**Background**

We sell industrial robots to packing plants and to the firms that build their lines. These customers stack cases and open trays on pallets by hand or with gantries that fill the hall. They need a floor-standing palletizing robot arm, delivered with its gripper. We expect to build 600 a year.

**Goals**

- Carry 180 kg at the tool face, gripper included, at a reach of 3.15 m from the vertical turning axis.
- Lift at least 55 kg of cases at once, in rows up to 1,200 mm long. Cases are 280 to 420 mm deep and up to 210 mm high. Each half of a row can be released by itself.
- With the same gripper, fetch empty 1,200 x 800 mm pallets of 25 kg and lay 1,200 mm slip sheets.
- Set cases down with their undersides 0.15 to 1.7 m above the floor, with the row's centre 1.5 to 2.5 m from the turning axis. Loads stay level.
- Turn through a full circle. Main axes reach 110 degrees/s, the tool 250 degrees/s.
- Keep hold of cases and pallets, and hold position, if power or air fails. With the drives off, staff at the machine can free each axis singly.

**Constraints**

- A separate control cabinet exists. It supplies 400 V three-phase (3 kW on average), 24 V and a field bus. The hall supplies air at 6 bar.
- The tool face follows ISO 9409-1 with a 160 mm bolt circle, so that customers can fit other tools.
- The foot covers at most 1.15 x 1.15 m of floor. The complete machine weighs at most 2,700 kg.
- A forklift with forks 160 mm wide and 60 mm thick must be able to carry it.
- It works indoors, in cardboard dust, on several shifts.

**Design reasoning**

## What the pallet asks of the arm

When it handles cases, the gripper hangs 717 mm below the tool face, and the wrist pivot sits 280 mm above that face. The wrist must therefore work between 1.15 and 2.70 m above the floor.

I choose a lower arm of 1,280 mm and an upper arm of 1,350 mm. The angle between them is kept to 20–160 degrees, away from dead centre. At 160 degrees they span 2,590 mm. With the shoulder 300 mm ahead of the turning axis and the tool 260 mm ahead of the wrist, reach is 300 + 2,590 + 260 = 3,150 mm.

The shoulder is 814.5 mm above the robot's foot. Bolted straight to the floor, the arm would need 2,703 mm for the highest, farthest row, which is more than it spans. A 1,000 mm pedestal cures this. All four corners of the stacking area then lie within the axis ranges.

## Keeping motors off the arm

| Choice | Taken | Alternative | Why the alternative loses |
|---|---|---|---|
| Upper arm drive | Motor at the shoulder, 500 mm crank and rod | Motor and reducer at the elbow | 93 kg x 9.81 x 1.28 m adds 1,170 N·m to axis 2 |
| Level wrist | Two parallelograms | Powered tilt axis | Another motor, reducer and brake at the arm's end, for an angle that never changes |
| Weight on axis 2 | Spring balancer | Larger drive | 7,900 N·m to hold against 4,250 available |
| Case grip | Side clamp with claws beneath | Suction from above | Open trays have no top to hold |

The levelling rods must not reach dead centre. Their smallest levers are 123 mm (lower rod, arm fully back) and 148 mm (upper rod, arm fully down). Load offset, wrist weight and a 0.5 g stop come to an estimated 1,325 N·m, so the lower rod sees 1,325/0.123 = 11 kN. The 35 x 4 mm tube of the longer rod buckles at about 54 kN.

## Torque, axis by axis

Continuous torque is motor stall torque x ratio x 0.85, or the reducer's limit if that is lower.

| Axis | Ratio | Needed | Continuous / peak |
|---|---|---|---|
| 1, waist | 35.6 x 123/29 = 151 | No weight to hold; inertia about 3,700 kg·m² at full reach | 3,100 / 7,800 N·m |
| 2, lower arm | 192.4 | About 3,400 N·m beside the balancer | 4,250 / 11,000 N·m |
| 3, upper arm | 192.4 | About 3,600 N·m; the payload alone is 180 x 9.81 x 1.35 = 2,384 | 4,250 / 11,000 N·m |
| 4, tool | 81 | No weight to hold; inertia about 31 kg·m² | 620 / 1,800 N·m |

At peak torque the waist needs 2.27/(7,800/3,700) = 1.1 s to reach full speed with the arm stretched.

The balancer has two nested springs, 34 N/mm together. It pulls 9 kN with the arm upright and 17.5 kN at full lean. The worst pose is near 60 degrees: 6,840 N·m of weight less 13.3 kN x 0.261 m leaves about 3,370 N·m. The inner spring is stressed most, to 8 x 5,730 x 129/(π x 14³) x 1.148 = 787 MPa, so both must be shot-peened and preset or they will shorten. Their fatigue life has to be worked out.

At full reach the crank's lever shrinks to 500 x sin 20° = 171 mm, and its rod carries about 21 kN. A spherical roller bearing between the two arms takes most of this, so that the reducers do not.

## Leaving the middle of the waist open

A motor in line with axis 1 would block the cables. It stands to one side instead and drives a hollow reducer through a gear pair. The harness rises through a 90 mm guard tube, after a loose turn in the base that winds and unwinds with the axis.

A fixed stop would cost its own width in travel. The stop finger tips 20 degrees either way, which gives the full ±180 degrees.

The harness then runs inside both arms, held in rubber-lined clamps. The wrist run is 510 mm long, with slack for axis 3.

## A gripper for rows, pallets and sheets

Two jaws press the row against a fence 1,200 mm long. Each has its own 50 mm cylinder, so half rows release separately. The opening runs from 250 to 470 mm.

The cylinders pull 890 N each. Until the claws are in, 55 kg needs a friction coefficient of 55 x 9.81/(4 x 890) = 0.15. The claws then slide 45 mm under the jaw side.

Hooks swing out for pallets. Their actuator gives 27 N·m at the shaft, while a swinging pallet may put an estimated 160 N·m on it. A spring-driven pin at 65 mm radius takes that as 2.5 kN. Four suction cups on the hooks carry the slip sheet.

## Making 600 a year

| Pieces | Material | Process | What it asks of the shape |
|---|---|---|---|
| Base, frame, lower arm, parallel arm (the crank), upper arm, parallel rod, tilt housing | Ductile iron | Sand casting, milling | 1.5° draft, core openings, raised faces to mill |
| Link | Aluminium A356 | Sand casting | Same |
| The arm's shafts, pins, studs | 42CrMo4 | Turning, grinding | Shoulders that locate bearings |
| Waist gears | 42CrMo4, heat-treated | Hobbed last | No quench afterwards to warp them |
| Pedestal | S235 | Cut, welded | Seats milled after welding |
| Levelling rods, balancer bodies | S355 | Sawn, cut or turned; welded | Eye seats bored after welding |
| Gripper plates, jaws | 6061-T6, 5052-H32 | Laser cutting, bending | Flat blanks, 1.5 t bend radius |
| Gaskets | Foam, NBR | Laser cutting | Flat outlines |

The hollow arms, bearing heads and cable ways come out of one mould each, and 600 repeats justify patterns and core boxes. Motors, reducers, bearings, cylinders, valves and the tool swivel are bought.

## Building and servicing it

1. Bolt the waist reducer into the frame, join the frame to the base from below, and set both on the pedestal.
2. Lower the two arms between the cheeks, then push the shoulder reducers in from outside. Either can be withdrawn the same way.
3. Add the lower levelling rod, upper arm, parallel rod, wrist, upper levelling rod with the link, and balancer. Two jacking screws hold the balancer at length while it is fitted or removed.
4. Draw in the harness, then hang the gripper.

Oil plugs and motor lids stay reachable from outside.

## Check against the brief

| Target | Verdict |
|---|---|
| 180 kg at 3.15 m | Reach met, 3,150 mm. Drives hold the load: 3,600 of 4,250 N·m at worst. The waist bearing sees an estimated 15 kN·m at rest; its rating in an emergency stop is to be confirmed |
| 55 kg of cases | Missed: the gripper comes to about 77 kg of aluminium, 24 of steel, 31 of bought units and 3 of screws and hoses, which leaves 180 - 135 = 45 kg. Its plates and carriages must lose 10 kg before release, plus whatever longer claws and stiffer jaws add. Where they can spare it and stay stiff enough has to be worked out. Grip in fast moves to be tested |
| Rows and cases | Met: 1,200 mm fence, 250–470 mm deep, 237 mm high |
| Half rows | Met: each half has its own jaw, cylinder and claw |
| Pallets, slip sheets | With a pallet the tool face carries 135 + 25 = 160 of 180 kg. Hooks reach 85 mm under a 1,200 mm pallet; to be tested |
| Stacking area, level loads | Met at all four corners: the lower arm leans -23 to 73 degrees (limits -42 and 85), the upper arm dips 7 to 103 (limits -20 and 120), and the parallelograms keep loads level |
| Full circle; 110 and 250 degrees/s | Met: ±180 degrees; 130 and 300 degrees/s. Shoulder motors then turn at 4,169 of 4,200 rpm, which they can do only for moments |
| Hold on failure | Missed for cases: their fence side hangs on friction, which fades if the trapped air leaks away. Otherwise spring-applied brakes, check valves, spring-extended claws and hook locks. Axis 3's brake needs 3,600/192.4 = 19 N·m, which the motor's data must confirm; to be tested |
| Freeing each axis | Met: one button per axis plus an enable button. They need 24 V, and without it nobody pinned in a power cut could be freed. A battery unit of 24 V and 7 Ah therefore comes with each robot and is wired into its logic supply beside the cabinet. It feeds the board's 0.3 A and the brakes' 2 A for 7/2.3 = 3 hours at most. The controller keeps the drives off while the unit reports no charge. The arm sinks when axis 2 or 3 is let go, so it must be slung or propped first |
| 400 V, 3 kW average; 6 bar | Voltage and pressure met: 400 V motors, 24 V brakes and valves, 6 bar cylinders. The field bus reaches the valve island; average power to be tested |
| ISO 9409-1, 160 mm | Met: eleven M12 holes on 160 mm, 100 mm pilot |
| Foot, mass | Met: 1.0 x 1.0 m of 1.15 x 1.15; arm 1,650 + pedestal 570 + fork pockets 49 + gripper 135 = an estimated 2,404 of 2,700 kg |
| Forks 160 x 60 mm | The forks fit: 200 mm wide, 70 mm clear under the lifting bosses. Cables and the brake-release buttons sit close in front of the pockets, the buttons only 13 mm away, so the forks must enter from the rear and not stick out ahead. A 15 mm plate welded into each pocket's front end stops them there. An estimated push of 10 kN loads it to 10,000 x 198/4/(78 x 15²/6) = 169 MPa. The forks go in 330 mm deep; before release, the truck's capacity with the load at the fork tips has to be worked out. Carrying to be tested |
| Dust, several shifts | Seals at the arm's joints, gaskets under the lids; life to be tested |

Weak spots that must go before release:

- The claws support only the jaw side; the fence side still relies on friction. A case that slips there can fall, so the claws must reach past the middle of the deepest case: over 420/2 = 210 mm. Their stiffness and weight have to be worked out.
- The jaws flex several millimetres on low cases. Their feet then splay and weaken the grip, so they must be stiffened along with the longer claws.
- Nothing holds the wrist harness's slack in the arm's nose. If it drops out it can brush a stowed hook, so it must be checked at commissioning. It carries 400 V, so a guide in the nose must keep it in. The guide's shape has to be worked out over the whole travel of axis 3, which winds the slack round the wrist's hub.

The model doesn't have these changes yet: it still lacks the longer claws, the stiffer jaws and the harness guide, and its gripper is still too heavy.

Weak spots that stay open:

- The waist gears are not surface-hardened, so their wear needs watching. Their flanks see 450 MPa at peak torque and bear 700.
- A full-speed crash destroys an end buffer. Whether the castings behind it still stop the arm has to be worked out.

design.py (build123d, millimetres) builds the pieces and their assembly, and ends with product, the parts list, where each made piece names the folder of its shop programs. Its other words: bodies: what moves as one, the first standing still; joins: how the copies of a body hold; joints: a tree, each at 0 in the pose drawn; stops: copies that meet at the end of a range; loops: pins that close a linkage; couples: gears, screws, belts and cables; followers: pushed along until they touch; springs: their two ends; order: each copy with the way it comes from, and how far; show: about six seconds of the product at work; stands: false if it is held, hung or bolted down; mounted: what a wall, door or bench holds; pushed: stays until it is moved on; yearly: how many are made in a year; spec: the ratings, loads, sizes and flows of such a product; drives: what moves each axis; tools: tool points with their payload; unit: two parts of one bought reducer or screw; harnesses: wires and cables with their ends, holds and runs, cut to length. Part 1 of 6:

FILE: design.py
"""Four-axis parallel-arm palletizing robot (180 kg, 3.15 m) on a pedestal, with a two-zone clamp gripper."""
from collections import namedtuple
from functools import cache
from math import acos, atan2, cos, degrees, hypot, pi, radians, sin, tan

from build123d import *


X, Y, Z = Vector(1, 0, 0), Vector(0, 1, 0), Vector(0, 0, 1)
Holes = namedtuple("Holes", "kind spots out d depth")  # kind: tap, tap fine, tap through, tap fine through, cut, drill, blind, sink, ream, seat (a fit with a lead-in) or pocket
Thread = namedtuple("Thread", "male d pitch start end")  # cut on the lathe
Ring = namedtuple("Ring", "bore d width")
Gland = namedtuple("Gland", "d cord z face")  # an O-ring's middle line, in a face or round a pilot
Servo = namedtuple("Servo", "square corner length flange pilot circle screw shaft reach key")


def polar(r, angle, z=0):
    return Vector(r * cos(radians(angle)), r * sin(radians(angle)), z)


def circle_of(d, count, z=0, start=0):
    return [polar(d / 2, start + 360 * k / count, z) for k in range(count)]


def grid(xs, ys, zs):
    return [Vector(x, y, z) for x in xs for y in ys for z in zs]


def both(size):
    return (-size, size)


def mirrored(half):
    """The corners of an outline that is symmetric about its x axis."""
    return half + [(x, -y, *r) for x, y, *r in reversed(half)]


def rounded(x0, x1, y0, y1, r):
    return [(x0, y0, r), (x1, y0, r), (x1, y1, r), (x0, y1, r)]


def point(place, *at):
    return (place * Pos(*at)).position


def way(place, direction):
    return point(place, direction) - place.position


def carried(place, holes):
    return holes._replace(spots=[point(place, p) for p in holes.spots], out=way(place, holes.out))


# ---------------------------------------------------------------- standards
PITCH = {3: 0.5, 4: 0.7, 5: 0.8, 6: 1, 8: 1.25, 10: 1.5, 12: 1.75, 16: 2, 20: 2.5, 24: 3}
CLEAR = {3: 3.4, 4: 4.5, 5: 5.5, 6: 6.6, 8: 9, 10: 11, 12: 13.5, 16: 17.5, 20: 22}
HEAD = {3: 5.5, 4: 7, 5: 8.5, 6: 10, 8: 13, 10: 16, 12: 18, 16: 24, 20: 30, 24: 36}  # ISO 4762
DRAFT, LEAD_IN = 1.5, 0.8
PRESS, RING_PRESS, LIGHT_PRESS, BEARING_FIT, PILOT_FIT, SLIP, PLAY = 0.08, 0.05, 0.04, 0.025, 0.03, 0.05, 0.2  # on the diameter
FINE_PITCH, GLAND_DEPTH, GLAND_WIDTH = 1.5, 0.8, 1.35  # a gland is measured in cords
FOAM_T, FOAM_GAP, GASKET_T, GASKET_GAP = 3, 2, 1, 0.8  # flat seals, free and squeezed
ELBOW_BEARING, ELBOW_SEAL = Ring(75, 115, 31), Ring(90, 115, 12)  # 33015
PIVOT_BEARING, PIVOT_SEAL = Ring(50, 80, 20), Ring(60, 80, 8)  # 32010
CAGE_ROOMS = {ELBOW_BEARING: Ring(0, 106, 6), PIVOT_BEARING: Ring(0, 73, 5)}  # the abutment bore behind a taper roller bearing's cup
EYE_BEARING = Ring(30, 62, 25)  # BS2-2206-2RS
LINK_BEARING = Ring(50, 80, 16)  # 6010-2RS
JOURNAL_BEARING = Ring(65, 100, 35)  # 24013-2RS, which takes the parallel rod's force and is free to slide in the lower arm
WAIST_SEAL = Ring(100, 120, 12)
SPOT_FACE = Ring(0, 26, 2)  # for the sealing ring of a plug M16x1.5, DIN 3852


def bearing_corner(size):
    """The chamfer of a bearing's bore, which is also the largest root radius of its journal."""
    return 1.5 if size.bore > 65 else 1


def spot_faced(plugs):
    return Holes("pocket", [p + plugs.out * SPOT_FACE.width for p in plugs.spots], plugs.out, SPOT_FACE.d, SPOT_FACE.width)


# ---------------------------------------------------------------- skeleton
# The arm points to -x. The links are drawn in side view: x to the rear, y up, z to the robot's left.
PEDESTAL_H = 1000
SHOULDER_X, SHOULDER_Z = -300, 814.5
LOWER_ARM, UPPER_ARM, CRANK = 1280, 1350, 500
TOOL_X, TOOL_DROP = -260, 280
LEAN, TOOL_TURN = 41.3, -3
AXIS_2, AXIS_3, ARM_ANGLE = (-42, 85), (-20, 120), (20, 160)  # working ranges: from upright, from level, and between the two arms
FRONT_LEVER, REAR_LEVER = Vector(-345, 301), Vector(330, 182)  # short sides of the two levelling parallelograms
BALANCER_PIN = Vector(-40, 288)
ROD_PLANE, BALANCER_PLANE = -170, 345
ELBOW = polar(LOWER_ARM, 90 - LEAN)
BALANCER = (ELBOW - BALANCER_PIN).length
SIDE = Pos(SHOULDER_X, 0, SHOULDER_Z) * Plane.XZ.location  # the side view, in the frame's coordinates
CHEEKS = [SIDE, SIDE * Rot(0, 180, 0)]

# ---------------------------------------------------------------- pivots
EYE_W, EYE_D, EYE_LIP = 35, 96, 54
STUD_COLLAR, STUD_HEXAGON, STUD_FLATS, STUD_M, STUD_THREAD = Ring(0, 42, 10), Ring(0, 52, 8), 46, 24, 30
STUD_SHANK = Ring(0, 40, 40)  # the balancer's stud sits in the frame on a fitted shank, which takes its 17.5 kN
STUD_FACE = EYE_BEARING.width / 2 + STUD_COLLAR.width  # from an eye's middle to the boss that carries its stud
END_WASHER, LINK_WASHER = Ring(11, 40, 8), Ring(17.5, 60, 8)
HEAD_HALF, FORK_GAP, FORK_HALF, FORK_FACE, PIN_HALF = 76, 82, 124, 128, 108  # elbow, tail and wrist forks
CRANK_HEAD, CRANK_GAP, CRANK_HALF, CRANK_FACE = 38, 42, 67, 70
CUP_L, CUP_SOCKET, CUP_SINK = PIN_HALF - HEAD_HALF + PIVOT_SEAL.width, 12, 13
PIN_SEAT, PIN_HEAD, SHIM = 62, Ring(0, 68, 6), Ring(37, 47, 2)  # a pin is pressed in up to its head, and its seal track passes the seat freely
CRANK_STOP = CRANK_FACE - PIN_HEAD.width
WRIST_CAP = Ring(0, 75, 10)
ELBOW_FLANGE, ELBOW_NUT = Ring(0, 130, 14), Ring(75, 98, 13)  # KM15
ELBOW_NECK, ELBOW_ROOT = Ring(0, 88, 60), 4
SLEEVE_END, LINK_HUB, LINK_PLATE = -130, (-232, -152), (-228, -197)
ELBOW_SCREWS = Holes("tap", circle_of(112, 6, FORK_FACE), Z, 8, 20)

# ---------------------------------------------------------------- harness clamps
# A cap closes each clamp on a slit rubber liner, which stands proud of both faces and squeezes the harness by half a millimetre.
CLAMP_REACH, CLAMP_W, CLAMP_T, CLAMP_SPAN, CLAMP_H, CLAMP_LINER = 71, 56, 20, 40, 91, Ring(22.5, 29, 25)
TRUNK_REACH, TRUNK_W, TRUNK_SPAN, TRUNK_H, TRUNK_STUD, TRUNK_LINER = 60, 80, 62, 86, 110, Ring(33, 41, 25)


def clamp_spots(place, z, span=CLAMP_SPAN):
    return [point(place, 0, y, z) for y in both(span / 2)]


# ---------------------------------------------------------------- pedestal and base
PEDESTAL_TUBE, PEDESTAL_WALL = 610, 12.5
TOP_D, TOP_FLATS, TOP_T, TOP_HOLE, TOP_SEAT = 950, 880, 40, 300, 38.5
SOLE, SOLE_T, GUSSET, GUSSET_T, GUSSETS = 1000, 25, 170, 15, 8
ANCHORS = grid((-430, 0, 430), both(430), [0])
FOOT_CIRCLE, FOOT_H, FOOT_PAD, FOOT_HOLE, FOOT_BOSS, SOLE_RELIEF, BASE_WALL = 800, 80, 76, 26, 74, 12, 18
FOOT_SPOTS = [polar(FOOT_CIRCLE / 2, 45 + 90 * k + a) for k in range(4) for a in both(7.5)]
REAR_FEET = FOOT_SPOTS[::7]
SLEEVE, SLEEVE_SUNK, SLEEVE_SPOTS = Ring(25, 35, 22), 10, FOOT_SPOTS[1::4]  # two guide sleeves locate the base
BASE_HALF, NECK_TOP, NECK_CEILING = 408, 243, 205
FOOT = mirrored([(-428, -185, 200), (-335, -325, 200), (-195, -BASE_HALF, 200), (470, -BASE_HALF, 30)])
SOLE_PLAN = rounded(-460, 790, -BASE_HALF - 40, BASE_HALF + 40, 20)
DOME = [(0, 60), (392, 60), (388, 79), (300, 104, 150), (240, 142, 40), (234, 184, 10), (214, 190, 8), (211, NECK_TOP), (0, NECK_TOP)]
DOME_ROOM = [(0, 0), (372, 0), (370, 60), (290, 86, 120), (222, 130, 50), (192, 170, 30), (190, NECK_CEILING, 8), (0, NECK_CEILING)]
BOX_STEP, BOX_FRONT, BOX_HEEL, BOX_REAR, STEP_H, BOX_H = 322, 412, 668, 742, 160, 210
TUNNEL_HALF, TUNNEL_H = 175, 196
LID_X, LID_HALF, LID_T, BULKHEAD, BOX_SLOT = (446, 642), 368, 2, (622, 646), 684
PANEL_W, PANEL_H, PANEL_T, PANEL_Z = 400, 140, 3, 100
PANEL_SOCKETS = {"power": (0, 50), "signal": (-60, 25), "customer": (60, 25), "bus": (-105, 16), "spare bus": (-150, 16), "air": (105, 20), "spare air": (150, 20)}  # place, hole
EARTH_AT, EARTH_NUT, EARTH_WASHER, EARTH_LUG, EARTH_STUD = Vector(594, -215, 130), Ring(6, 10, 5.2), Ring(6.4, 11, 0.7), 1, 30
EARTH_TAP = Holes("tap", [EARTH_AT], Z, 6, 14)
FLOOR_T, FLOOR_GAP = 2, 5  # a sheet closes the whole underside round the feet, and the trunk's loose turn glides on it
FLOOR_SCREWS = Holes("tap", grid((-130, 85, 300, 470, 636), both(BASE_HALF - 11), [SOLE_RELIEF]) + grid((-417, 636), both(110), [SOLE_RELIEF]), -Z, 5, 13)
LIFT_EYE = Vector(386, 0, STEP_H)
STOP_PIN, STOP_PIN_D, STOP_PIN_L, STOP_T, STOP_LEAN, STOP_TOP, STOP_HALF = Vector(0, -358, 40), 24, 92, 30, 20, 118, 55
STOP_POCKET = round(STOP_HALF / cos(radians(STOP_LEAN)) + (STOP_TOP - STOP_PIN.Z) * tan(radians(STOP_LEAN)), 1) + 0.3
STOP_FINGER = mirrored([(-26, -22, 15), (55, -STOP_HALF, 40), (150, -STOP_HALF, 200), (248, -33, 40), (288, -64, 8), (308, -25, 40)])
BASE_PAD = BASE_WALL + 18
BASE_CLAMP = Pos(380, 0, TUNNEL_H - BASE_PAD) * Rot(180, 0, 0)
LID_OPENING, PANEL_OPENING = rounded(LID_X[0] + 16, BULKHEAD[0] - 8, *both(LID_HALF - 22), 20), rounded(*both(PANEL_W / 2 - 22), *both(52), 15)
BLANK, BLANK_PRESS, BASE_BLANK = Ring(16, 24, 8), 0.3, Vector(305, -196, 165)  # a blanking plug: its hole, its head and its depth
SYNC_ANGLE, SYNC_Z, SYNC_D, SYNC_PLATE = -40, 268, 8, (30, 112, 3)  # with an axis at zero, a pin passes from the hole of one link into that of the next
SYNC_SEAT = Rot(0, 0, SYNC_ANGLE) * Plane((300, 0, SYNC_Z), x_dir=Y, z_dir=X).location
SYNC_SCREWS = Holes("tap", grid([0], (-86, -64), [0]), Z, 6, 12)
FOOT_BOLTS = Holes("tap through", [p + Z * TOP_SEAT for p in FOOT_SPOTS], Z, 24, TOP_SEAT)
LID_SCREWS = Holes("tap", grid((LID_X[0] + 8, LID_X[1] - 10), (*both(LID_HALF - 10), *both(215), 0), [BOX_H]), Z, 6, 14)
PANEL_SCREWS = Holes("tap", grid([BULKHEAD[1]], (*both(PANEL_W / 2 - 10), *both(64)), (PANEL_Z - 61, PANEL_Z + 61)), X, 6, 13)

# ---------------------------------------------------------------- waist drive
WAIST_FOOT, WAIST_CARRIER, WAIST_BODY, WAIST_FLANGE = NECK_TOP - 6, 340, 380, Ring(0, 440, 25)
SKIRT_Z, WAIST_SEAT, WAIST_TOP, GEAR_Z, GEAR_CEILING, DECK = 247, 300, 365, 395, 426, 455
# Both gears are finish-hobbed in heat-treated steel, and no quench warps them afterwards. The flanks see 450 MPa at peak torque and bear 700
MODULE, GEAR_TEETH, PINION_TEETH, BACKLASH, GEAR_W, GEAR_BORE, PINION_W = 3, 123, 29, 0.06, 25, 130, 34
WAIST_RATIO, SHOULDER_RATIO, WRIST_RATIO = 35.6, 192.4, 81
WAIST_MOTOR_ANGLE = -53
WAIST_MOTOR = polar(MODULE * (GEAR_TEETH + PINION_TEETH) / 2, WAIST_MOTOR_ANGLE)
WAIST_MOUNT = Pos(WAIST_MOTOR + Z * DECK) * Rot(0, 0, 20)
GUARD_TUBE, GUARD_FOOT = Ring(90, 100, 240), WAIST_FOOT - 22
WAIST_BOLTS, WAIST_WASHER = Holes("drill", circle_of(290, 12, WAIST_FOOT, 15), Z, CLEAR[16], 60), Ring(17, 30, 3)
WAIST_SPOTS = Holes("pocket", [p - Z * (WAIST_BOLTS.depth + 2) for p in WAIST_BOLTS.spots], -Z, 33, 2)
WAIST_DOWELS, DOWEL, DOWEL_RISE = Holes("ream", circle_of(290, 1, WAIST_FOOT), Z, 16, WAIST_FOOT - NECK_CEILING), Ring(0, 16, 40), 16
DOWEL_HEAD, DOWEL_LAND, DOWEL_FLANK = DOWEL.d - 0.01, 3.5, 30  # the pilot centres the carrier, and one diamond pin clocks it
SUMP, DRAIN = Holes("pocket", [Vector(0, 76, WAIST_FOOT)], Z, 30, 23), Holes("tap fine", [Vector(0, 222, 221)], Y, 16, 16)  # under the reducer's lowest point
WAIST_CASE_SCREWS = Holes("tap", circle_of(412, 16, WAIST_SEAT), -Z, 12, 24)
WAIST_GLAND, FOOT_GLAND = Gland(WAIST_BODY - 3 * GLAND_DEPTH, 3, WAIST_SEAT + 12, False), Gland(203, 3, WAIST_FOOT + 1.5 * GLAND_DEPTH, True)
STOP_SEATS, STOP_SEAT_R = {219: [318], 240: [318, 350]}, 264  # the angle of each seat, and the heights of its holes
OIL_LEVEL, LEVEL_WAY = GEAR_Z + 13, 12  # the oil stands at the lower edge of the level drilling, half way up the teeth of gear and pinion
FILLER = Holes("tap fine through", [polar(165, 100, DECK - SPOT_FACE.width)], Z, 16, DECK - SPOT_FACE.width - GEAR_CEILING)
LEVEL_PLUG, LEVEL_BOSS = Holes("tap fine", [Vector(224, 0, OIL_LEVEL + LEVEL_WAY / 2)], X, 16, 16), 36
GEAR_SCREWS = Holes("tap", circle_of(158, 6, GEAR_Z), Z, 10, 20)

# ---------------------------------------------------------------- motors
MAIN = Servo(174, 46, 272, 20, 114.3, 200, 12, 32, 62, 10)
SMALL = Servo(120, 32, 184, 14, 95, 140, 8, 19, 40, 6)
MOTOR_LID_T, MOTOR_SPIGOT, TERMINAL_BOX, GLAND_PLATE = 6, 5.5, (76, 86, 66), (124, 60, 6)
INPUT_END = 12  # the end wall of a reducer's input gear


def motor_gland(motor):
    return Gland(motor.pilot - 2 * GLAND_DEPTH, 2, -3, False)


def motor_screws(motor, z, depth=18):
    return Holes("tap", circle_of(motor.circle, 4, z, 45), Z, motor.screw, depth)


def motor_lid_screws(motor):
    a, b = motor.square / 2 - 11, motor.square / 2 - motor.corner - 6
    return Holes("tap", [Vector(a, s * b, motor.length).rotate(Axis.Z, 90 * k) for k in range(4) for s in both(1)], Z, 5, 12)


def motor_sockets(motor):
    """The mouths of the power and the signal socket; both look toward the flange."""
    out, back = (MAIN.square / 2 + 20, 48) if motor is MAIN else (SMALL.square / 2 + 72, 72)
    return [Vector(x, -out, motor.length - back) for x in (16, -16)]


# ---------------------------------------------------------------- frame and shoulder
CHEEK_IN, CHEEK_WEB, WALL_IN, CHEEK_OUT, CHEEK_FACE, LUG_OUT = 240, 285, 305, 331, 335, 300
FLOOR = (385, 408)
HAUNCH_TOP, HAUNCH_X, HAUNCH_TAPER = 430, (-170, 110), 80  # the floor thickens where it ties the cheeks to the gear case
HAUNCH = [(HAUNCH_X[0] - HAUNCH_TAPER, FLOOR[1]), *[(x, HAUNCH_TOP, 100) for x in HAUNCH_X], (HAUNCH_X[1] + HAUNCH_TAPER, FLOOR[1])]
CHEEK = [(-140, -430, 60), (286, -430, 30), (286, -112, 30), (258, -70, 40), (258, 262, 250), (-272, 262, 240), (-272, -25, 250)]
SIDE_WALL = rounded(200, 505, -430, -190, 20)
CHEEK_PAD = [(-88, -424, 12), (230, -424, 12), (230, -240, 12), (-120, -240, 12), (-128, -203, 14), (-166, -208, 14)]
CHEEK_RIBS = [rounded(-81, 30, -327, -317, 4), rounded(-78, 28, -270, -246, 6)]
RATING_PAD, CHEEK_BLANK = rounded(204, 260, -150, -110, 6), Vector(132, -266, CHEEK_FACE)
BALANCER_LUG = [(-228, 120, 12), (170, 120, 12), (160, 205, 40), (5, 300, 60), (-12, 340, 14), (-95, 340, 14), (-112, 277, 12), (-188, 277, 14)]
LUG_HOLE, CHEEK_PEG = Holes("tap", [Vector(-106, 260, LUG_OUT)], Z, 10, 18), Vector(5, 304, -266)
SLING_SLOT, SLING_ANGLE = rounded(236, 258, *both(28), 10), 163
ROD_LUG = [(215, -110, 20), (440, 85, 80), (492, 165, 50), (420, 248, 60), (150, 190, 20)]
OVAL, OVAL_AT = (140, 66), Vector(12, -368)
BOARD_BOX, BOARD_BACK, BOARD_HALF, BOARD_ROOF, BOARD_Z = -404, -300, 118, 532, 468
BOARD, BOARD_T, SPACER_H = (190, 104), 1.6, 10
BOARD_OPENING = rounded(*both(BOARD_HALF), FLOOR[1] + 2 - BOARD_Z, BOARD_ROOF - BOARD_Z, 8)
BOARD_CORNERS, BOARD_POST = grid(both(BOARD[0] / 2 - 5), both(BOARD[1] / 2 - 5), [0]), Vector(17, 22)  # the post bears the push on the cell
BOARD_SPOTS = [*BOARD_CORNERS, BOARD_POST]
CELL_AT, CELL_PEGS = Vector(-18, 38), (10.4, 27.4)  # the CR123A holder and its two fixing holes
BOARD_SEAT = Plane((BOARD_BACK - 4, 0, BOARD_Z), x_dir=-Y, z_dir=-X).location
FRAME_CLAMP = Pos(polar(150, 210, DECK)) * Rot(0, 0, 200)
HUB_CLAMP, HUB_LUG = Plane((-346, -105, 595), x_dir=Z, z_dir=X).location, 14
GROMMET_T, GROMMET_BORE, SLIT, FLAP = 12, 24, 1, (88, 78, 2)  # a grommet is cut oversize by its slit, which so closes in the hole
ENTRY, ENTRY_X, ENTRY_T, ENTRY_BORE, ENTRY_HOLES = (54, 72), -371, 6, 7.7, grid([-13], (-21, 0, 21), [0])  # the board box's cable entries
HUB_FACE, HUB_RIM, HUB_R, CARRIER_D, CARRIER_END = 205, 211, 175, 270, 315
CASE_D, CASE_SEAT, CASE_FLANGE = 328, 317, Ring(0, 370, 22)
COVER_D, COVER_T, COVER_SEAT, COVER_LUG, COVER_RECESS, COVER_ROOM = 450, 30, 28, 15, 250, 18
O_RING, O_GROOVE = Ring(383, 389, 3), Ring(383, 392, 2.3)
CASE_GLAND, CARRIER_GLAND = Gland(CASE_D - 3 * GLAND_DEPTH, 3, CASE_SEAT - 12, False), Gland(253, 3, HUB_FACE + 1.5 * GLAND_DEPTH, True)
CASE_SCREWS = Holes("tap", circle_of(349, 24, CASE_SEAT, 7.5), Z, 12, 21)
CARRIER_SPOTS = [polar(112, 120 * k + a + 90) for k in range(3) for a in (-17, 0, 17)]
COVER_SCREWS = Holes("tap", circle_of(420, 16, CHEEK_FACE, 11.25), Z, 12, 24)
COVER_PLUGS, COVER_DRAIN = [Holes("tap fine through", [polar(170, a, COVER_T + 3) for a in angles], Z, 16, COVER_T + 3 - COVER_ROOM) for angles in ((90, 153), [270])]  # filler and level; drain
COVER_SCALLOP = rounded(192, 240, *both(26), 10)
FORK_X, FORK_Z, FORK_TUBE, FORK_WALL, FORK_PLATE_T, FORK_PLATE_H, FORK_HOLE = 32, 470, (350, 220, 100), 10, 15, 200, 165
FORK_PAD, FORK_CORNER, FORK_LIP_T = CHEEK_FACE + 3, 1.5 * FORK_WALL, 6
FORK_STOP, FORK_STOP_BACK = (198, 78, 15), 5  # it stops the forks short of the cables and buttons in front, and is set back for its weld
FORK_PLACES = [Pos(FORK_X, 0, FORK_Z) * Rot(0, 0, a) * Pos(0, -FORK_PAD, 0) for a in (0, 180)]
FORK_TAB = -68  # the lower row of bolts holds the pocket against the lift
FORK_BOLTS, FORK_SCREW = Holes("tap", grid(both(122), [0], (115, FORK_TAB)), -Y, 16, 28), Holes("tap", [Vector(-43, 0, 126)], -Y, 8, 16)
FORK_RINGS = grid(both(138), [-FORK_PLATE_T - FORK_TUBE[1] / 2], [FORK_TUBE[2] / 2])
PAD_SCREWS = carried(SIDE, Holes("tap", [Vector(-143, -224, CHEEK_FACE), Vector(-78, -410, CHEEK_FACE), Vector(237, -173, CHEEK_OUT)], Z, 8, 16))
BOARD_LID_SCREWS = Holes("tap", grid([BOARD_BOX], both(BOARD_HALF + 8), (BOARD_Z - 50, BOARD_Z + 50)) + grid([BOARD_BOX], [0], (BOARD_Z - 67, BOARD_Z + 71)), -X, 6, 13)
STATION, BUTTONS, STATION_SOCKET = (170, 48, 40), range(-32, 57, 22), -57  # brake release, on the right cheek behind the shoulder, out of the arm's fall
STATION_SEAT, STATION_SCREWS = Plane((-180, CHEEK_FACE, 484), x_dir=Z, z_dir=Y).location, Holes("tap", grid(both(76), [0], [0]), Z, 5, 12)

# ---------------------------------------------------------------- end stops
# A horn on each hub meets a buffer on its cheek, half a degree past the working range; two more buffers keep the arms apart.
BUFFER, BUFFER_FOOT, OVERRUN = (60, 36, 48), 6, 0.5
BUFFER_SCREWS = Holes("tap", grid(both(17), [0], [0]), Z, 6, 12)
HORN_R, HORN_HALF, HORN_Z, HORNS = 216, 30, 218, (-22, 40)  # their angles count from the lower arm and from the parallel arm
HORN, HORN_FACE = rounded(HUB_R - 3, HORN_R + BUFFER[0] / 2, *both(HORN_HALF), 5), HORN_Z + BUFFER[1] / 2
HORN_ROOT = rounded(HUB_R - 25, HUB_R + 4, *both(HORN_HALF), 5)
HORN_COLLAR, HORN_SPREAD, HORN_BLEND, HORN_GUSSET = Ring(CASE_D + 6, 2 * HUB_R + 24, 42), 35, 6, 27  # the parallel arm's horn grows out of a collar round the hub, and bears 125 kN
HORN_STOPS = [(zero + end + sense * OVERRUN, sense, side) for zero, span, side in ((90 + HORNS[0], AXIS_2, 1), (HORNS[1], AXIS_3, -1)) for end, sense in zip(span, both(1))]
STOP_BLOCK = [(180, HORN_HALF + BUFFER[2], 4), (248, HORN_HALF + BUFFER[2], 1), (226, 125, 6), (160, 125, 6)]
FRAME_BUFFERS = [Rot(0, 0, a) * Plane((HORN_R, sense * STOP_BLOCK[0][1], side * HORN_Z), x_dir=X, z_dir=Y * -sense).location for a, sense, side in HORN_STOPS]
FOLD_BUFFER, STRETCH_BUFFER = [Rot(0, 0, turn) * Pos(x, y) * Rot(0, 0, slope) * Rot(-90, 0, 0) * Pos(0, 0, -BUFFER[2]) for turn, x, y, slope in (
    (ARM_ANGLE[0] - OVERRUN, 205, -52, 16.2), (ARM_ANGLE[1] + OVERRUN, -150, -61.8, -4.6))]  # where they meet the lower arm's back, from the shoulder and from the elbow
HUB_SYNC_Z, BLOCK_SYNC_R = 192, 258
HUB_SYNCS = [(a - 25, side) for a, sense, side in HORN_STOPS if sense < 0]  # through the middle of each rear stop block


def radial(kind, r, angle, z, d, depth):
    return Holes(kind, [polar(r, angle, z)], polar(1, angle), d, depth)


# ---------------------------------------------------------------- lower arm: x along it, y to its front
LOWER_WALL, HEAD_R, WAIST_R, LOWER_RIGHT = 16, 88, 104, -88
LOWER_ROWS = [(20, -94, 98, -80, 196, 40), (130, -76, 190, -82, 192, 46), (270, -36, 224, -92, 172, 52), (470, -26, 216, -100, 142, 52),
              (700, -32, 184, -98, 116, 48), (920, -44, 148, -88, 94, 42), (1120, -62, 114, -74, 74, 34), (1270, -76, 78, -70, 70, 30)]  # x, rear, front, right, left, corner
CABLE_SLOT, MOUTH = 28, (40, 162)  # half width of the cable ways at elbow and wrist; the hub's cable mouth
HUB_MOUTH = [(0, 0), *[tuple(polar(260, a))[:2] for a in (85, 135, 190, 245)]]
LOWER_CLAMPS = [Pos(370, 85, -CLAMP_REACH) * Rot(0, 0, 5), Pos(900, 52, -CLAMP_REACH) * Rot(0, 0, -3)]
LOWER_PAD, HAND_HOLE, HAND_PAD, HAND_COVER_T = 34, rounded(*both(60), *both(40), 25), rounded(*both(82), *both(56), 36), 4  # each clamp stands on the cover of a hand hole
HAND_SCREWS = Holes("tap", grid(both(70), both(20), [-LOWER_PAD]), -Z, 6, 14)
LOWER_BOSS = Holes("tap", [Vector(304, 88, 174)], Z, 8, 12)

# ---------------------------------------------------------------- parallel arm and rod
CRANK_ARM = [(52, -135, 14), (100, -218, 30), (575, -40, 57), (540, 74, 57), (132, -52, 14), (105, -105, 100)]
CRANK_ROOT = [(54, -135, 14), (101, -215, 30), (330, -129, 30), (290, -6, 30), (133, -54, 14), (106, -106, 100)]
CRANK_WEB = [(-40, -160, 30), (100, -222, 34), (336, -132, 34), (295, 0, 34), (100, 135, 30)]
CRANK_POCKET = [(95, -192, 14), (305, -112, 16), (280, -36, 16), (182, -68, 16), (150, -132, 80)]
CRANK_PARTING, CRANK_BACK, JOURNAL_SEAT = -95, -140, Ring(0, 80, 55)
ROD_HEAD_R, ROD_DEPTH, ROD_HALF = 57, 88, 32

# ---------------------------------------------------------------- upper arm: from the elbow, the wrist at -x
BEAM_HALF, BEAM_WALL, BEAM_EDGE, NOSE_R = 85, 14, 30, 60
BEAM = [(-1345, -62, 34), (-678, 28, 3000), (-380, 86, 500), (-170, 52, 200), (385, 60, 34), (385, 130, 60), (200, 336, 95), (10, 327, 1500),
        (-504, 258, 3000), (-1190, 114, 1200), (-1345, 70, 34)]
FORK_CHEEK = [(-288, 72, 20), (-150, 58, 60), (-100, 15, 60), (-92, -92, 86), (92, -92, 86), (105, 17, 20), (405, 17, 45), (462, -60, 50),
              (560, -60, 57), (560, 30, 52), (335, 164, 70), (-280, 119, 20)]
FORK_ROOM = [(-300, -150, 10), (620, -150, 10), (620, 110, 10), (430, 110, 20), (380, 88, 40), (130, 88, 30), (80, 130, 30), (-300, 130, 25)]
NOSE_SLOT = [(-80, -100, 10), (190, -100, 10), (190, 74, 10), (75, 62, 20), (40, 30, 10), (-80, 30, 10)]
SLOTS, SLOT_SIZE = [(-519, 161, 8.8), (-67, 218, 5.4)], (234, 60)
BEAM_BOSSES, CHEEK_BOSSES, BOSS_D, BOSS_H = [(-1197, 63), (-1184, 4), (-699, 159), (-689, 98)], [(129, 118), (330, 126)], 36, 10
BEAM_PAD = rounded(65, 133, 278, 306, 5)
UPPER_CLAMPS = [Pos(x, y, CLAMP_REACH) * Rot(0, 0, 8) * Rot(180, 0, 0) for x, y in ((-343, 182), (-1128, 45))]

# ---------------------------------------------------------------- levelling linkage
LINK = [(-14, -62, 50), (362, 164, 24), (340, 208, 24), (-345, 330, 24), (-382, 292, 24)]
LINK_WINDOW = [(0, 42, 70), (215, 150, 14), (-215, 226, 14)]
ROD_TUBE, ROD_WALL, EYE_NECK = 35, 4, 72

# ---------------------------------------------------------------- balancer: z from its lower eye toward the elbow
CAN_D, CAN_WALL, CAN_L, EAR_GAP, TOP_CAP_T, ROD_CAP_T, CAP_LIP = 219, 5, 670, 45, 16, 25, 8
CAN_END = BALANCER - EAR_GAP - CAP_LIP
CAN_START = CAN_END - CAN_L
PISTON_ROD, SHANK_START, SHANK_L, ROD_THREAD = Ring(56, 75, 675), 44, 205, Ring(0, 60, 65)
PISTON, GUIDE_TUBE, GUIDE_SUNK = Ring(0, 204, 24), Ring(40, 50, 532), 12
CAP_BUSH, PISTON_BUSH, WIPER = Ring(75.15, 85, 30), Ring(50.2, 58, 40), Ring(75, 85, 7)
SPRING_SEAT = CAN_START - CAP_LIP + ROD_CAP_T
PISTON_AT = SHANK_START + SHANK_L + PISTON_ROD.width - PISTON.width
# Together 34 N/mm: 9 kN with the arm upright, 17.5 kN at full reach. The outer spring is wound right-handed, the inner left-handed.
# Both are shot-peened and preset, and work between 370 and 790 MPa; their ends are closed and ground square, and the coils keep the gaps of EN 13906.
OUTER_SPRING, INNER_SPRING = (195, 20, 13, 860), (143, 14, 17.5, 880)  # outside, wire, coils, free length
SPRING_STEP, SPRING_PILOT, SPRING_GUIDE = 14, 153, Ring(PISTON_ROD.d - 0.1, 112, 150)  # steps centre both springs at each end, and two sleeves guide the inner one
OUTER_FITTED = PISTON_AT - SPRING_SEAT
INNER_FITTED = OUTER_FITTED - 2 * SPRING_STEP
JACK_HOLES = Holes("tap fine through", circle_of(148, 2, 0, 57), -Z, 16, TOP_CAP_T)  # two M16x1.5 x 200 screws press the piston back to fit or remove the unit
BALANCER_EYE = [(-42, -42, 41), (SHANK_START, -42, 4), (SHANK_START, 42, 4), (-42, 42, 41)]
EAR = mirrored([(-EAR_GAP, -100, 0), (-EAR_GAP + 36, -100, 12), (68, -22, 22)])

# ---------------------------------------------------------------- wrist: from its pivot
WRIST_CHEEK = [(-316, -156, 16), (-142, -156, 40), (78, -22, 50), (28, 72, 50), (-316, -110, 16)]
TOWER = [(-348, -140, 14), (-125, -100, 14), (-103, -35, 14), (-299, 285, 40), (-299, 350, 48), (-402, 350, 48), (-402, 272, 45), (-372, 245, 20), (-372, 105, 100), (-348, -5, 100)]
TOWER_PANEL = [(-325, -70, 14), (-125, -40, 14), (-296, 240, 8), (-300, 110, 40)]
TOWER_IN, TOWER_OUT = -92, -138
TOOL_AXIS = Pos(TOOL_X, 0, 0) * Rot(-90, 0, 0)  # z up, in the wrist's side view
DRUM_TOP, DRUM_STEP, DRUM_FOOT, WRIST_PILOT, WRIST_CASE, DISC = -128, -176, -218, 160, Ring(150, 212, 44), Ring(0, 200, 16)
WRIST_CASE_SCREWS = Holes("tap", circle_of(184, 10, DRUM_FOOT), -Z, 8, 18)
DISC_SCREWS = Holes("tap", circle_of(124, 6, DISC.width - TOOL_DROP, 30), -Z, 10, 18)
TOOL_HOLES, TOOL_PILOT = Holes("tap through", circle_of(160, 12, 0, 30)[1:], -Z, 12, DISC.width), 100  # ISO 9409-1-160-11-M12
TOOL_DOWEL, TOOL_SCREWS = Holes("ream", [polar(80, 30)], -Z, 12, DISC.width), TOOL_HOLES._replace(spots=TOOL_HOLES.spots[::2])
WRIST_WEB, WRIST_BOSS = 14, Vector(-236, -132, FORK_HALF - 2)
WRIST_HUB, TOWER_BOSS = 98, (-247, 98)
HUB_PLUG = radial("tap", 59, -59, 101, 6, 9)
WRIST_CLAMP = Pos(-108, -104, 0) * Rot(0, 0, 31) * Rot(90, 0, 0)
BRACKET_SCREWS = Holes("tap", grid([-332], (153, 218), [TOWER_IN + 4]), Z, 8, 18)
BRACKET_T, BRACKET_TOP, BRACKET_FEET = 5, 240, (125, 26, -128, 70)  # the lower edges of tab, web, face and return
BRACKET_WEB, BRACKET_FRONT, BRACKET_FACE = -97, -199, -118
BRACKET_HOLE = Holes("cut", [Vector(-123, BRACKET_FACE - BRACKET_T / 2, -112)], -Y, 8, BRACKET_T)
BRACKET_PATH = [(-54, -TOWER_IN - 4 - BRACKET_T / 2), (BRACKET_WEB, -TOWER_IN - 4 - BRACKET_T / 2), (BRACKET_WEB, BRACKET_FACE), (BRACKET_FRONT, BRACKET_FACE), (BRACKET_FRONT, -50)]  # from the tool axis, seen from above
STAY_SCREWS = Holes("tap", grid([-120], both(14), [-152]), -X, 8, 16)

# ---------------------------------------------------------------- machined holes of the castings
BASE_HOLES = [
    Holes("seat", [Z * NECK_TOP], Z, WAIST_CARRIER, NECK_TOP - WAIST_FOOT),
    Holes("seat", [Z * WAIST_FOOT], Z, GUARD_TUBE.d, WAIST_FOOT - GUARD_FOOT),
    Holes("pocket", [p + Z * (FOOT_PAD + 16) for p in FOOT_SPOTS], Z, 54, 16),
    Holes("ream", [Vector(0, -BASE_HALF, STOP_PIN.Z)], -Y, STOP_PIN_D, STOP_PIN_L + 18),
    Holes("tap", [Vector(627, -BASE_HALF + 1, 62)], -Y, 8, 10),
    *[Holes("blind", [LIFT_EYE + Y * s * (BASE_HALF - 3)], Y * s, 25, 16) for s in both(1)],
    Holes("drill", [p + Z * FOOT_PAD for p in FOOT_SPOTS], Z, FOOT_HOLE, FOOT_PAD), Holes("seat", SLEEVE_SPOTS, -Z, SLEEVE.d + 2 * SLIP, SLEEVE.width - SLEEVE_SUNK + 2),
    Holes("blind", [Vector(15, -BASE_HALF, 68), Vector(-3, -BASE_HALF, 18)], -Y, 6, 14), Holes("blind", [BASE_BLANK], Z, BLANK.bore, BLANK.width + 4),
    Holes("drill", clamp_spots(BASE_CLAMP, -BASE_PAD, TRUNK_SPAN), Z, CLEAR[8], BASE_PAD), carried(SYNC_SEAT, SYNC_SCREWS),
    SUMP, DRAIN._replace(kind="drill", d=12, depth=DRAIN.spots[0].Y - SUMP.spots[0].Y), spot_faced(DRAIN), DRAIN,
    WAIST_SPOTS, WAIST_BOLTS, WAIST_DOWELS, EARTH_TAP, LID_SCREWS, PANEL_SCREWS, FLOOR_SCREWS]
STUD_FLOOR = BALANCER_PLANE - STUD_FACE - STUD_SHANK.width - 1
FRAME_HOLES = [
    Holes("pocket", [Z * SKIRT_Z], -Z, WAIST_FLANGE.d + 4, WAIST_SEAT - SKIRT_Z),
    Holes("seat", [Z * WAIST_SEAT], -Z, WAIST_BODY, 26), WAIST_CASE_SCREWS,
    Holes("seat", [Z * DECK], Z, WAIST_SEAL.d, WAIST_SEAL.width),
    Holes("seat", [WAIST_MOUNT.position], Z, MAIN.pilot, DECK - GEAR_CEILING + 1), carried(WAIST_MOUNT, motor_screws(MAIN, 0)),
    *[carried(at, h) for at in CHEEKS for h in (
        Holes("pocket", [Z * CHEEK_FACE], Z, CASE_FLANGE.d + 2, CHEEK_FACE - CASE_SEAT),
        Holes("seat", [Z * CASE_SEAT], Z, CASE_D, CASE_SEAT - CHEEK_WEB + 1), CASE_SCREWS, COVER_SCREWS)],
    *[carried(at, h) for at in FORK_PLACES for h in (FORK_BOLTS, FORK_SCREW)],
    carried(SIDE, Holes("seat", [BALANCER_PIN + Z * (BALANCER_PLANE - STUD_FACE)], Z, STUD_SHANK.d, STUD_SHANK.width + 1)),
    carried(SIDE, Holes("tap through", [BALANCER_PIN + Z * STUD_FLOOR], Z, STUD_M, STUD_FLOOR - CHEEK_IN)),
    *[carried(SIDE * at, BUFFER_SCREWS) for at in FRAME_BUFFERS], carried(STATION_SEAT, STATION_SCREWS), carried(SIDE, Holes("blind", [CHEEK_BLANK], Z, BLANK.bore, BLANK.width + 4)),
    radial("blind", 242, SYNC_ANGLE, SYNC_Z, SYNC_D, 12), *[carried(SIDE, radial("drill", BLOCK_SYNC_R, a, side * HUB_SYNC_Z, SYNC_D, 64)) for a, side in HUB_SYNCS],
    carried(SIDE, Holes("tap", [REAR_LEVER + Z * (ROD_PLANE - STUD_FACE)], Z, STUD_M, STUD_THREAD + 4)),
    *[radial("tap", STOP_SEAT_R, a, z, 16, 18) for a, zs in STOP_SEATS.items() for z in zs], carried(SIDE, LUG_HOLE),
    LEVEL_PLUG._replace(kind="drill", d=LEVEL_WAY, depth=LEVEL_PLUG.spots[0].X - WAIST_BODY / 2), LEVEL_PLUG, spot_faced(FILLER), FILLER,
    Holes("tap", clamp_spots(FRAME_CLAMP, 0, TRUNK_SPAN), Z, 8, 18),
    Holes("drill", clamp_spots(HUB_CLAMP, -HUB_LUG), -X, CLEAR[8], HUB_LUG),
    carried(BOARD_SEAT, Holes("tap", BOARD_SPOTS, Z, 3, 8)), BOARD_LID_SCREWS, PAD_SCREWS]
COVER_HOLES = [
    Holes("pocket", [Z * COVER_T], Z, COVER_RECESS, COVER_T - COVER_SEAT), Holes("seat", [Z * COVER_SEAT], Z, MAIN.pilot, COVER_SEAT),
    Holes("pocket", [Vector(p.X, p.Y, COVER_T) for p in COVER_SCREWS.spots], Z, 32, COVER_T - COVER_LUG),
    Holes("drill", [Vector(p.X, p.Y, COVER_LUG) for p in COVER_SCREWS.spots], Z, CLEAR[12], COVER_LUG),
    motor_screws(MAIN, COVER_SEAT), spot_faced(COVER_PLUGS), COVER_PLUGS, spot_faced(COVER_DRAIN), COVER_DRAIN]
COVER_SPIGOT = Holes("seat", [Z * 0], -Z, CASE_FLANGE.d, COVER_ROOM - 1)


def head_seats(x, half, bearing, seal):
    """The two bearing seats in the head of a link, and the room for the cage behind each."""
    depth, room = bearing.width + seal.width, CAGE_ROOMS[bearing]
    return [h for s in both(1) for h in (Holes("seat", [Vector(x, 0, s * half)], Z * s, bearing.d, depth), Holes("pocket", [Vector(x, 0, s * (half - depth))], Z * s, room.d, room.width))]


def cheek_seats(x, faces, gap, sizes):
    return [Holes("seat", [Vector(x, 0, s * face)], Z * s, d, face - gap + 1) for s, face, d in zip(both(1), faces, sizes)]


def fork_seats(x, kind, recess):
    """The bore through both cheeks of a fork, with a recess at each end."""
    return [*[Holes(kind, [Vector(x, 0, s * FORK_FACE)], Z * s, recess, FORK_FACE - PIN_HALF) for s in both(1)],
            *cheek_seats(x, [PIN_HALF] * 2, FORK_GAP, (PIVOT_SEAL.bore, PIN_SEAT))]


def hub_holes(place):
    return [carried(place, h) for h in (Holes("seat", [Z * HUB_RIM], Z, CARRIER_D, HUB_RIM - HUB_FACE), Holes("tap", [p + Z * HUB_FACE for p in CARRIER_SPOTS], Z, 16, 24))]


LOWER_HOLES = [*hub_holes(Pos()), *head_seats(LOWER_ARM, HEAD_HALF, ELBOW_BEARING, ELBOW_SEAL),
               Holes("seat", [Z * LOWER_RIGHT], -Z, JOURNAL_BEARING.d, JOURNAL_BEARING.width + 1), radial("blind", HUB_R + 1, HUB_SYNCS[0][0] - 90, HUB_SYNC_Z, SYNC_D, 15),
               *[carried(at, HAND_SCREWS) for at in LOWER_CLAMPS], LOWER_BOSS]
CRANK_HOLES = [*hub_holes(Rot(0, 180, 0)), Holes("seat", [Z * CRANK_PARTING], Z, JOURNAL_SEAT.d, JOURNAL_SEAT.width), carried(FOLD_BUFFER, BUFFER_SCREWS),
               Holes("pocket", [Vector(CRANK, 0, -CRANK_FACE)], -Z, PIN_HEAD.d + 2, PIN_HEAD.width), *cheek_seats(CRANK, (CRANK_STOP, CRANK_FACE), CRANK_GAP, (PIN_SEAT, PIVOT_SEAL.bore)),
               radial("blind", HUB_R + 1, HUB_SYNCS[1][0], -HUB_SYNC_Z, SYNC_D, 15)]
ROD_HOLES = [*head_seats(0, CRANK_HEAD, PIVOT_BEARING, PIVOT_SEAL), *head_seats(LOWER_ARM, HEAD_HALF, PIVOT_BEARING, PIVOT_SEAL)]
UPPER_CLAMP_SPOTS = [p for at in UPPER_CLAMPS for p in clamp_spots(at, CLAMP_REACH - BEAM_HALF)]
UPPER_HOLES = [*head_seats(-UPPER_ARM, HEAD_HALF, PIVOT_BEARING, PIVOT_SEAL), *fork_seats(CRANK, "pocket", 72),
               *cheek_seats(0, [FORK_FACE] * 2, FORK_GAP, [ELBOW_SEAL.bore] * 2), ELBOW_SCREWS, carried(STRETCH_BUFFER, BUFFER_SCREWS),
               Holes("tap", [Vector(x, y, BEAM_HALF + BOSS_H) for x, y in BEAM_BOSSES] + [Vector(x, y, FORK_HALF + BOSS_H) for x, y in CHEEK_BOSSES], Z, 10, 13),
               Holes("pocket", [p + Z * 6 for p in UPPER_CLAMP_SPOTS], Z, 20, 8), Holes("drill", [p - Z * 2 for p in UPPER_CLAMP_SPOTS], Z, CLEAR[8], BEAM_WALL)]
LINK_HOLES = [Holes("seat", [Z * LINK_HUB[1]], Z, LINK_BEARING.d, LINK_BEARING.width + 0.1), Holes("seat", [Z * LINK_HUB[0]], -Z, LINK_BEARING.d, LINK_BEARING.width + 0.1),
              Holes("tap through", [p + Z * (ROD_PLANE - STUD_FACE) for p in (FRONT_LEVER, REAR_LEVER)], Z, STUD_M, ROD_PLANE - STUD_FACE - LINK_HUB[0])]
TILT_HOLES = [*fork_seats(0, "seat", WRIST_CAP.d), BRACKET_SCREWS, Holes("tap", grid((-362, -329), [262], [TOWER_IN + 4]), Z, 8, 12),
              carried(TOOL_AXIS, Holes("seat", [Z * DRUM_FOOT], -Z, WRIST_PILOT, 31)), carried(TOOL_AXIS, WRIST_CASE_SCREWS), carried(TOOL_AXIS, STAY_SCREWS),
              Holes("drill", clamp_spots(WRIST_CLAMP, -WRIST_WEB), way(WRIST_CLAMP, -Z), CLEAR[8], WRIST_WEB), Holes("tap", [WRIST_BOSS], Z, 8, 12),
              Holes("tap", [FRONT_LEVER + Z * (ROD_PLANE + STUD_FACE)], -Z, STUD_M, STUD_THREAD + 4), HUB_PLUG,
              carried(TOOL_AXIS, radial("blind", 103, 90, DRUM_FOOT + 7, 6, 8))]  # with axis 4 at zero, this sync hole stands over the turning disc's

# ---------------------------------------------------------------- gripper: from the tool flange, the clamps close along x
SWIVEL, STATOR_D, STATOR_Z, SWIVEL_GRIP = Ring(0, 190, 130), 280, (-105, -15), 25
SHROUD_D, SHROUD_T, SHROUD_Z = 390, 2, (-107, -3)
COLUMN_D, COLUMN_BORE, COLUMN_FLANGE = 137, 95, 12
DECK_Z, DECK_T, DECK_HALF = -325, 15, 170
SIDE_IN, SIDE_T, SIDE_HALF, SIDE_Z = 378, 20, 592, (-455, DECK_Z - DECK_T)
SIDE_OUT = SIDE_IN + SIDE_T
ZONE_Y, GUIDE_SPAN, GUIDE_D, GUIDE_Z = 315, 200, 20, -400
BEAM_Y, BEAM_Z, CROSS_BEAM = 490, -410, (25, 40)
CARRIAGE_X, CARRIAGE, CARRIAGE_FOOT, CARRIAGE_FRONT, ROD_SEAT = -245, (120, 260, 100), -476, -45, 40
CARRIAGE_ENDS = (CARRIAGE_FRONT, CARRIAGE_FRONT + CARRIAGE[0])
JAW_X, JAW_T, JAW_L, JAW_FOOT, CLAMP_STROKE = -202, 5, 610, -705, 220
FENCE_X, FENCE_L, FENCE_Z, FENCE_PAD = 275, 1200, (-702, -492), (1190, 190, 2)
HANGER = (80, 60, 60)
CYLINDER_BORE, CYLINDER_W, CYLINDER_L, CYLINDER_ROD, CYLINDER_TG = 50, 65, 106 + CLAMP_STROKE, 20, 46.5  # ISO 15552
CYLINDER_NOSE, CYLINDER_HEEL, ROD_FLATS, NOSE_WAY = Ring(0, 40, 28), 4, (17, 8), 60  # its two bosses and the rod's spanner flats; a slot in the carriage takes nose and spanner
SHELF, SHELF_Z, CLAW, CLAW_STROKE, SLIDE_Y, SLIDE, TABLE_T = (100, 600, 10), -692, (112, 600, 4), 45, 265, (90, 50, 14), 7
SHELF_X = JAW_X - JAW_T / 2 - SHELF[0] / 2

CLAW_BEVEL, CLAW_EDGE = 15, 0.5  # the claw hangs beside the conveyor, and slides under the cases once they are lifted
JAW_RIB, JAW_RIB_T = [(0, 0, 0), (0, 95, 0), (-12, 95, 4), (-62, 10, 4), (-62, 0, 0)], 10
HOOK_Y, HOOK_Z, HOOK_XS, HOOK_T, HOOK_SHAFT, HOOK_SWING = 560, -368, (-272, 220), 15, 25, 192
# Swung out, a hook's carrying edge is level, lies under its shaft and reaches 85 under a 1200 pallet, which has 4 of play at the throat.
HOOK = [(-42, -34, 30), (34, -38, 30), (125, 75, 100), (282, 300, 60), (228, 400, 100), (208, 482, 30), (130, 515, 20), (58, 513, 4), (58, 500, 4),
        (147, 481, 3), (128, 375, 60), (138, 275, 60), (-42, 20, 30)]
HOOK_WINDOWS, HOOK_WINDOW_D = [(58, 76), (96, 126), (136, 178), (174, 228), (212, 274), (180, 392)], 30
HOOK_ROD, HOOK_ROD_D, CUP_AT = Vector(184, 458), 12, Vector(178, 326)
CUP_SHAFT, CUP_STEM, STEM_Z, STEM_TILT, STEM_ELBOW, CUP_PLUNGER = 16, Ring(4, 12, 172), 51, 18, 45, 85
CUP_SWING = 270 + STEM_ELBOW - STEM_TILT - HOOK_SWING  # with hooks and stems swung out, the cups face straight down, below the hooks and 60 inside the edges of a 1200 sheet
FLAG, FLAG_REACH, FLAG_W, FLAG_ANGLE = Ring(HOOK_SHAFT, 48, 12), 58, 22, 60  # one lobe stands at the sensor at each end of the swing
# A spring drives a pin into the third arm of each flag when its hooks are swung out, and air draws it back. A pallet's 160 N m put 2.5 kN on the pin
LOCK_R, LOCK_ANGLE, LOCK_ARM_W, LOCK_STROKE, LOCK_M = 65, 288, 28, 11, 20
LOCK_BODY, LOCK_PISTON, LOCK_PIN_D, LOCK_PISTON_Z = Ring(0, 28, 62), Ring(0, 22, 10), 10, -40
LOCK_AT, FLAG_X, FLAG_PIN = polar(LOCK_R, LOCK_ANGLE), 2 + FLAG.width / 2 - SIDE_IN, Ring(0, 6, 45)
TIE_AT, TIE_BAR = 0.2, (570, 40, 4)
HOOK_HUB, GUIDE_BUSH, HOOK_BUSH, CROSS_PIN = Ring(HOOK_SHAFT, 66, 24), Ring(GUIDE_D + 0.02, 32, 45), Ring(GUIDE_D + 0.06, 25, SIDE_T), Ring(0, 6, 60)
HOOK_PULLEY, DRIVE_PULLEY, PULLEY_W, PULLEY_HUB, PULLEY_PIN, BELT = 70, 51, 37, Ring(GUIDE_D, 40, 13), Ring(0, 6, 36), (32, 1.5)
ROTARY, ROTARY_Y, ROTARY_SPAN, ROTARY_WASHER = Ring(0, 110, 86), 312, 84, Ring(6.4, 17, 3)  # it shifts in oversize holes to tension the belt
GUARD_X, GUARD_T, GUARD_Z, GUARD_POST = -538, 4, (-482, -285), 16
GUARD_SPOTS = [(y, -434) for y in (-574, 0, 574)]
ISLAND_AT, ISLAND, BLOCK_AT, BLOCK = Vector(-167, -55, DECK_Z), (110, 330, 118), Vector(324, 0, DECK_Z), (62, 100, 98)
THROTTLES, THROTTLE_BAR = (-140, -92, -44, 40, 88, 136), (320, 24, 55)
HOSE_WAYS, HOSE_WAY_D = grid([-290], both(ZONE_Y - SLIDE_Y), [0]), 40
GUIDE_YS = [s * ZONE_Y + y for s in both(1) for y in both(GUIDE_SPAN / 2)]
TIE_SEAT = Plane(Vector(HOOK[-1][:2]) * (1 - TIE_AT) + Vector(HOOK[-2][:2]) * TIE_AT, x_dir=Z, z_dir=Z.cross(Vector(HOOK[-2][:2]) - Vector(HOOK[-1][:2]))).location

# ---------------------------------------------------------------- holes and threads of the smaller pieces
TOP_HOLES = [Holes("pocket", [p + Z * TOP_T for p in FOOT_SPOTS], Z, FOOT_BOSS + 8, TOP_T - TOP_SEAT), Holes("seat", [p + Z * TOP_SEAT for p in SLEEVE_SPOTS], Z, SLEEVE.d, SLEEVE_SUNK),
             *[FOOT_BOLTS._replace(spots=[p + Z * z], depth=z) for p in FOOT_SPOTS for z in [TOP_SEAT - SLEEVE_SUNK * (p in SLEEVE_SPOTS)]]]
STOP_FINGER_HOLES = [Holes("drill", [Z * STOP_T], Z, STOP_PIN_D + 0.3, STOP_T)]
STOP_PIN_HOLES = [Holes("tap", [Z * STOP_PIN_L], Z, 10, 16)]
GEAR_HOLES = [Holes("seat", [Z * GEAR_W], Z, GEAR_BORE, GEAR_W), Holes("pocket", [Vector(p.X, p.Y, GEAR_W) for p in GEAR_SCREWS.spots], Z, 18, 11),
              Holes("drill", [Vector(p.X, p.Y, GEAR_W - 11) for p in GEAR_SCREWS.spots], Z, CLEAR[10], GEAR_W - 11)]
PINION_L, PINION_HUB, KEY_RISE = MAIN.reach - 4, 52, 3.3
FORK_TUBE_HOLES = [Holes("pocket", [Z * FORK_TUBE[2] / 2], Z, FORK_HOLE, FORK_WALL + 1), Holes("drill", [Vector(p.X, 0, p.Z) for p in FORK_RINGS], Z, CLEAR[20], FORK_TUBE[2])]
FORK_PLATE_HOLES = [Holes(kind, [Vector(p.X, p.Z, FORK_PLATE_T) for p in h.spots], Z, CLEAR[h.d], FORK_PLATE_T) for kind, h in (("cut", FORK_BOLTS), ("drill", FORK_SCREW))]
STUD_END = STUD_COLLAR.width + EYE_BEARING.width - 0.5
STUD_HOLES = [Holes("tap", [Z * STUD_END], Z, 10, 20)]
STUD_THREADS, BALANCER_STUD_THREADS = [[Thread(True, STUD_M, PITCH[STUD_M], -shank - STUD_THREAD, -shank - 6)] for shank in (0, STUD_SHANK.width)]
SHAFT_ENDS = (LINK_HUB[0] + 1, BALANCER_PLANE + EYE_BEARING.width / 2 - 0.5)
ELBOW_SHAFT_HOLES = [Holes("tap", [Z * SHAFT_ENDS[1]], Z, 10, 20), Holes("tap", [Z * SHAFT_ENDS[0]], -Z, 16, 30),
                     Holes("drill", [p + Z * ELBOW_FLANGE.width for p in ELBOW_SCREWS.spots], Z, CLEAR[8], ELBOW_FLANGE.width)]
ELBOW_SHAFT_THREADS = [Thread(True, ELBOW_NUT.bore, 2, LINK_HUB[1] + 4, SLEEVE_END + 4)]
EYE_HOLES = [Holes("seat", [Z * EYE_W / 2], Z, EYE_BEARING.d, (EYE_W + EYE_BEARING.width) / 2), Holes("pocket", [Z * -EYE_BEARING.width / 2], Z, EYE_LIP, (EYE_W - EYE_BEARING.width) / 2)]
EYE_COVER = Ring(48, 82, 3)
EYE_COVER_SCREWS = Holes("tap", circle_of(73, 4, EYE_W / 2, 45), Z, 4, 10)
SHANK_THREADS = [Thread(True, ROD_THREAD.d, 2, SHANK_L + ROD_THREAD.width, SHANK_L + 5)]
PISTON_ROD_THREADS = [Thread(False, ROD_THREAD.d, 2, 0, ROD_THREAD.width + 4)]
DISC_HOLES = [TOOL_HOLES, Holes("pocket", [Vector(p.X, p.Y) for p in DISC_SCREWS.spots], -Z, 17, 10.5),
              Holes("drill", [Vector(p.X, p.Y, 10.5) for p in DISC_SCREWS.spots], -Z, CLEAR[10], DISC.width - 10.5), TOOL_DOWEL, radial("blind", DISC.d / 2, 90, DISC.width / 2, 6, 8)]
COLUMN_SCREWS = Holes("tap", circle_of(165, 6, -SWIVEL.width, 30), -Z, 10, 22)
COLUMN_FOOT = Holes("tap", circle_of(116, 6, DECK_Z), -Z, 10, 24)
COLUMN_HOLES = [COLUMN_FOOT, Holes("drill", COLUMN_SCREWS.spots, Z, CLEAR[10], COLUMN_FLANGE)]
SHROUD_SCREWS = Holes("tap", circle_of(250, 4, STATOR_Z[0], 45), -Z, 6, 14)
SIDE_TOP = Holes("tap", grid([SIDE_T / 2], (-140, 0, 140), [SIDE_Z[1]]), Z, 8, 19)
SIDE_M8 = [(y, GUIDE_Z) for y in GUIDE_YS] + [(y, BEAM_Z) for y in both(BEAM_Y)]
ROTARY_SPOTS = [(y, GUIDE_Z + z) for y in both(ROTARY_Y) for z in both(ROTARY_SPAN / 2)]
CYLINDER_SPOTS = [(y + a, GUIDE_Z + b) for y in both(ZONE_Y) for a in both(CYLINDER_TG / 2) for b in both(CYLINDER_TG / 2)]
HANGER_SPOTS = [(y + a, FENCE_Z[1] + JAW_T / 2 + HANGER[2] - 12) for y in GUIDE_YS for a in both(16)]
SENSOR_POST = Holes("tap", grid([SIDE_T / 2], both(HOOK_Y - 25), [SIDE_Z[1]]), Z, 8, 14)


def side_holes(spots):
    across = lambda kind, spots, d: Holes(kind, [Vector(SIDE_T, y, z) for y, z in spots], X, d, SIDE_T)
    return [SIDE_TOP, across("drill", SIDE_M8 + spots, CLEAR[8]), across("ream", [(y, HOOK_Z) for y in both(HOOK_Y)], HOOK_BUSH.d)]


def end_taps(length, m, depth):
    return [Holes("tap", [Z * 0], -Z, m, depth), Holes("tap", [Z * length], Z, m, depth)]


def pin_ends(head, stop):
    return -head + PIVOT_SEAL.width - CUP_SOCKET + SHIM.width, stop + PIN_HEAD.width


def pin_holes(head, stop):
    start, end = pin_ends(head, stop)
    return [Holes("tap", [Z * start], -Z, 12, 27), Holes("tap", [Z * end], Z, 16, 24)]


LONG_PIN_HOLES, SHORT_PIN_HOLES = pin_holes(HEAD_HALF, PIN_HALF), pin_holes(CRANK_HEAD, CRANK_STOP)
POST_SINKS = Holes("sink", [Vector(SIDE_T, y, z) for y, z in GUARD_SPOTS], X, CLEAR[8], SIDE_T)
LOCK_TAPS = Holes("tap fine through", grid([0], both(HOOK_Y - LOCK_AT.X), [HOOK_Z + LOCK_AT.Y]), -X, LOCK_M, SIDE_T)
FRONT_SIDE_HOLES = [*side_holes(ROTARY_SPOTS), POST_SINKS, SENSOR_POST, LOCK_TAPS, Holes("drill", grid([SIDE_T], both(ROTARY_Y), [GUIDE_Z]), X, 24, SIDE_T)]
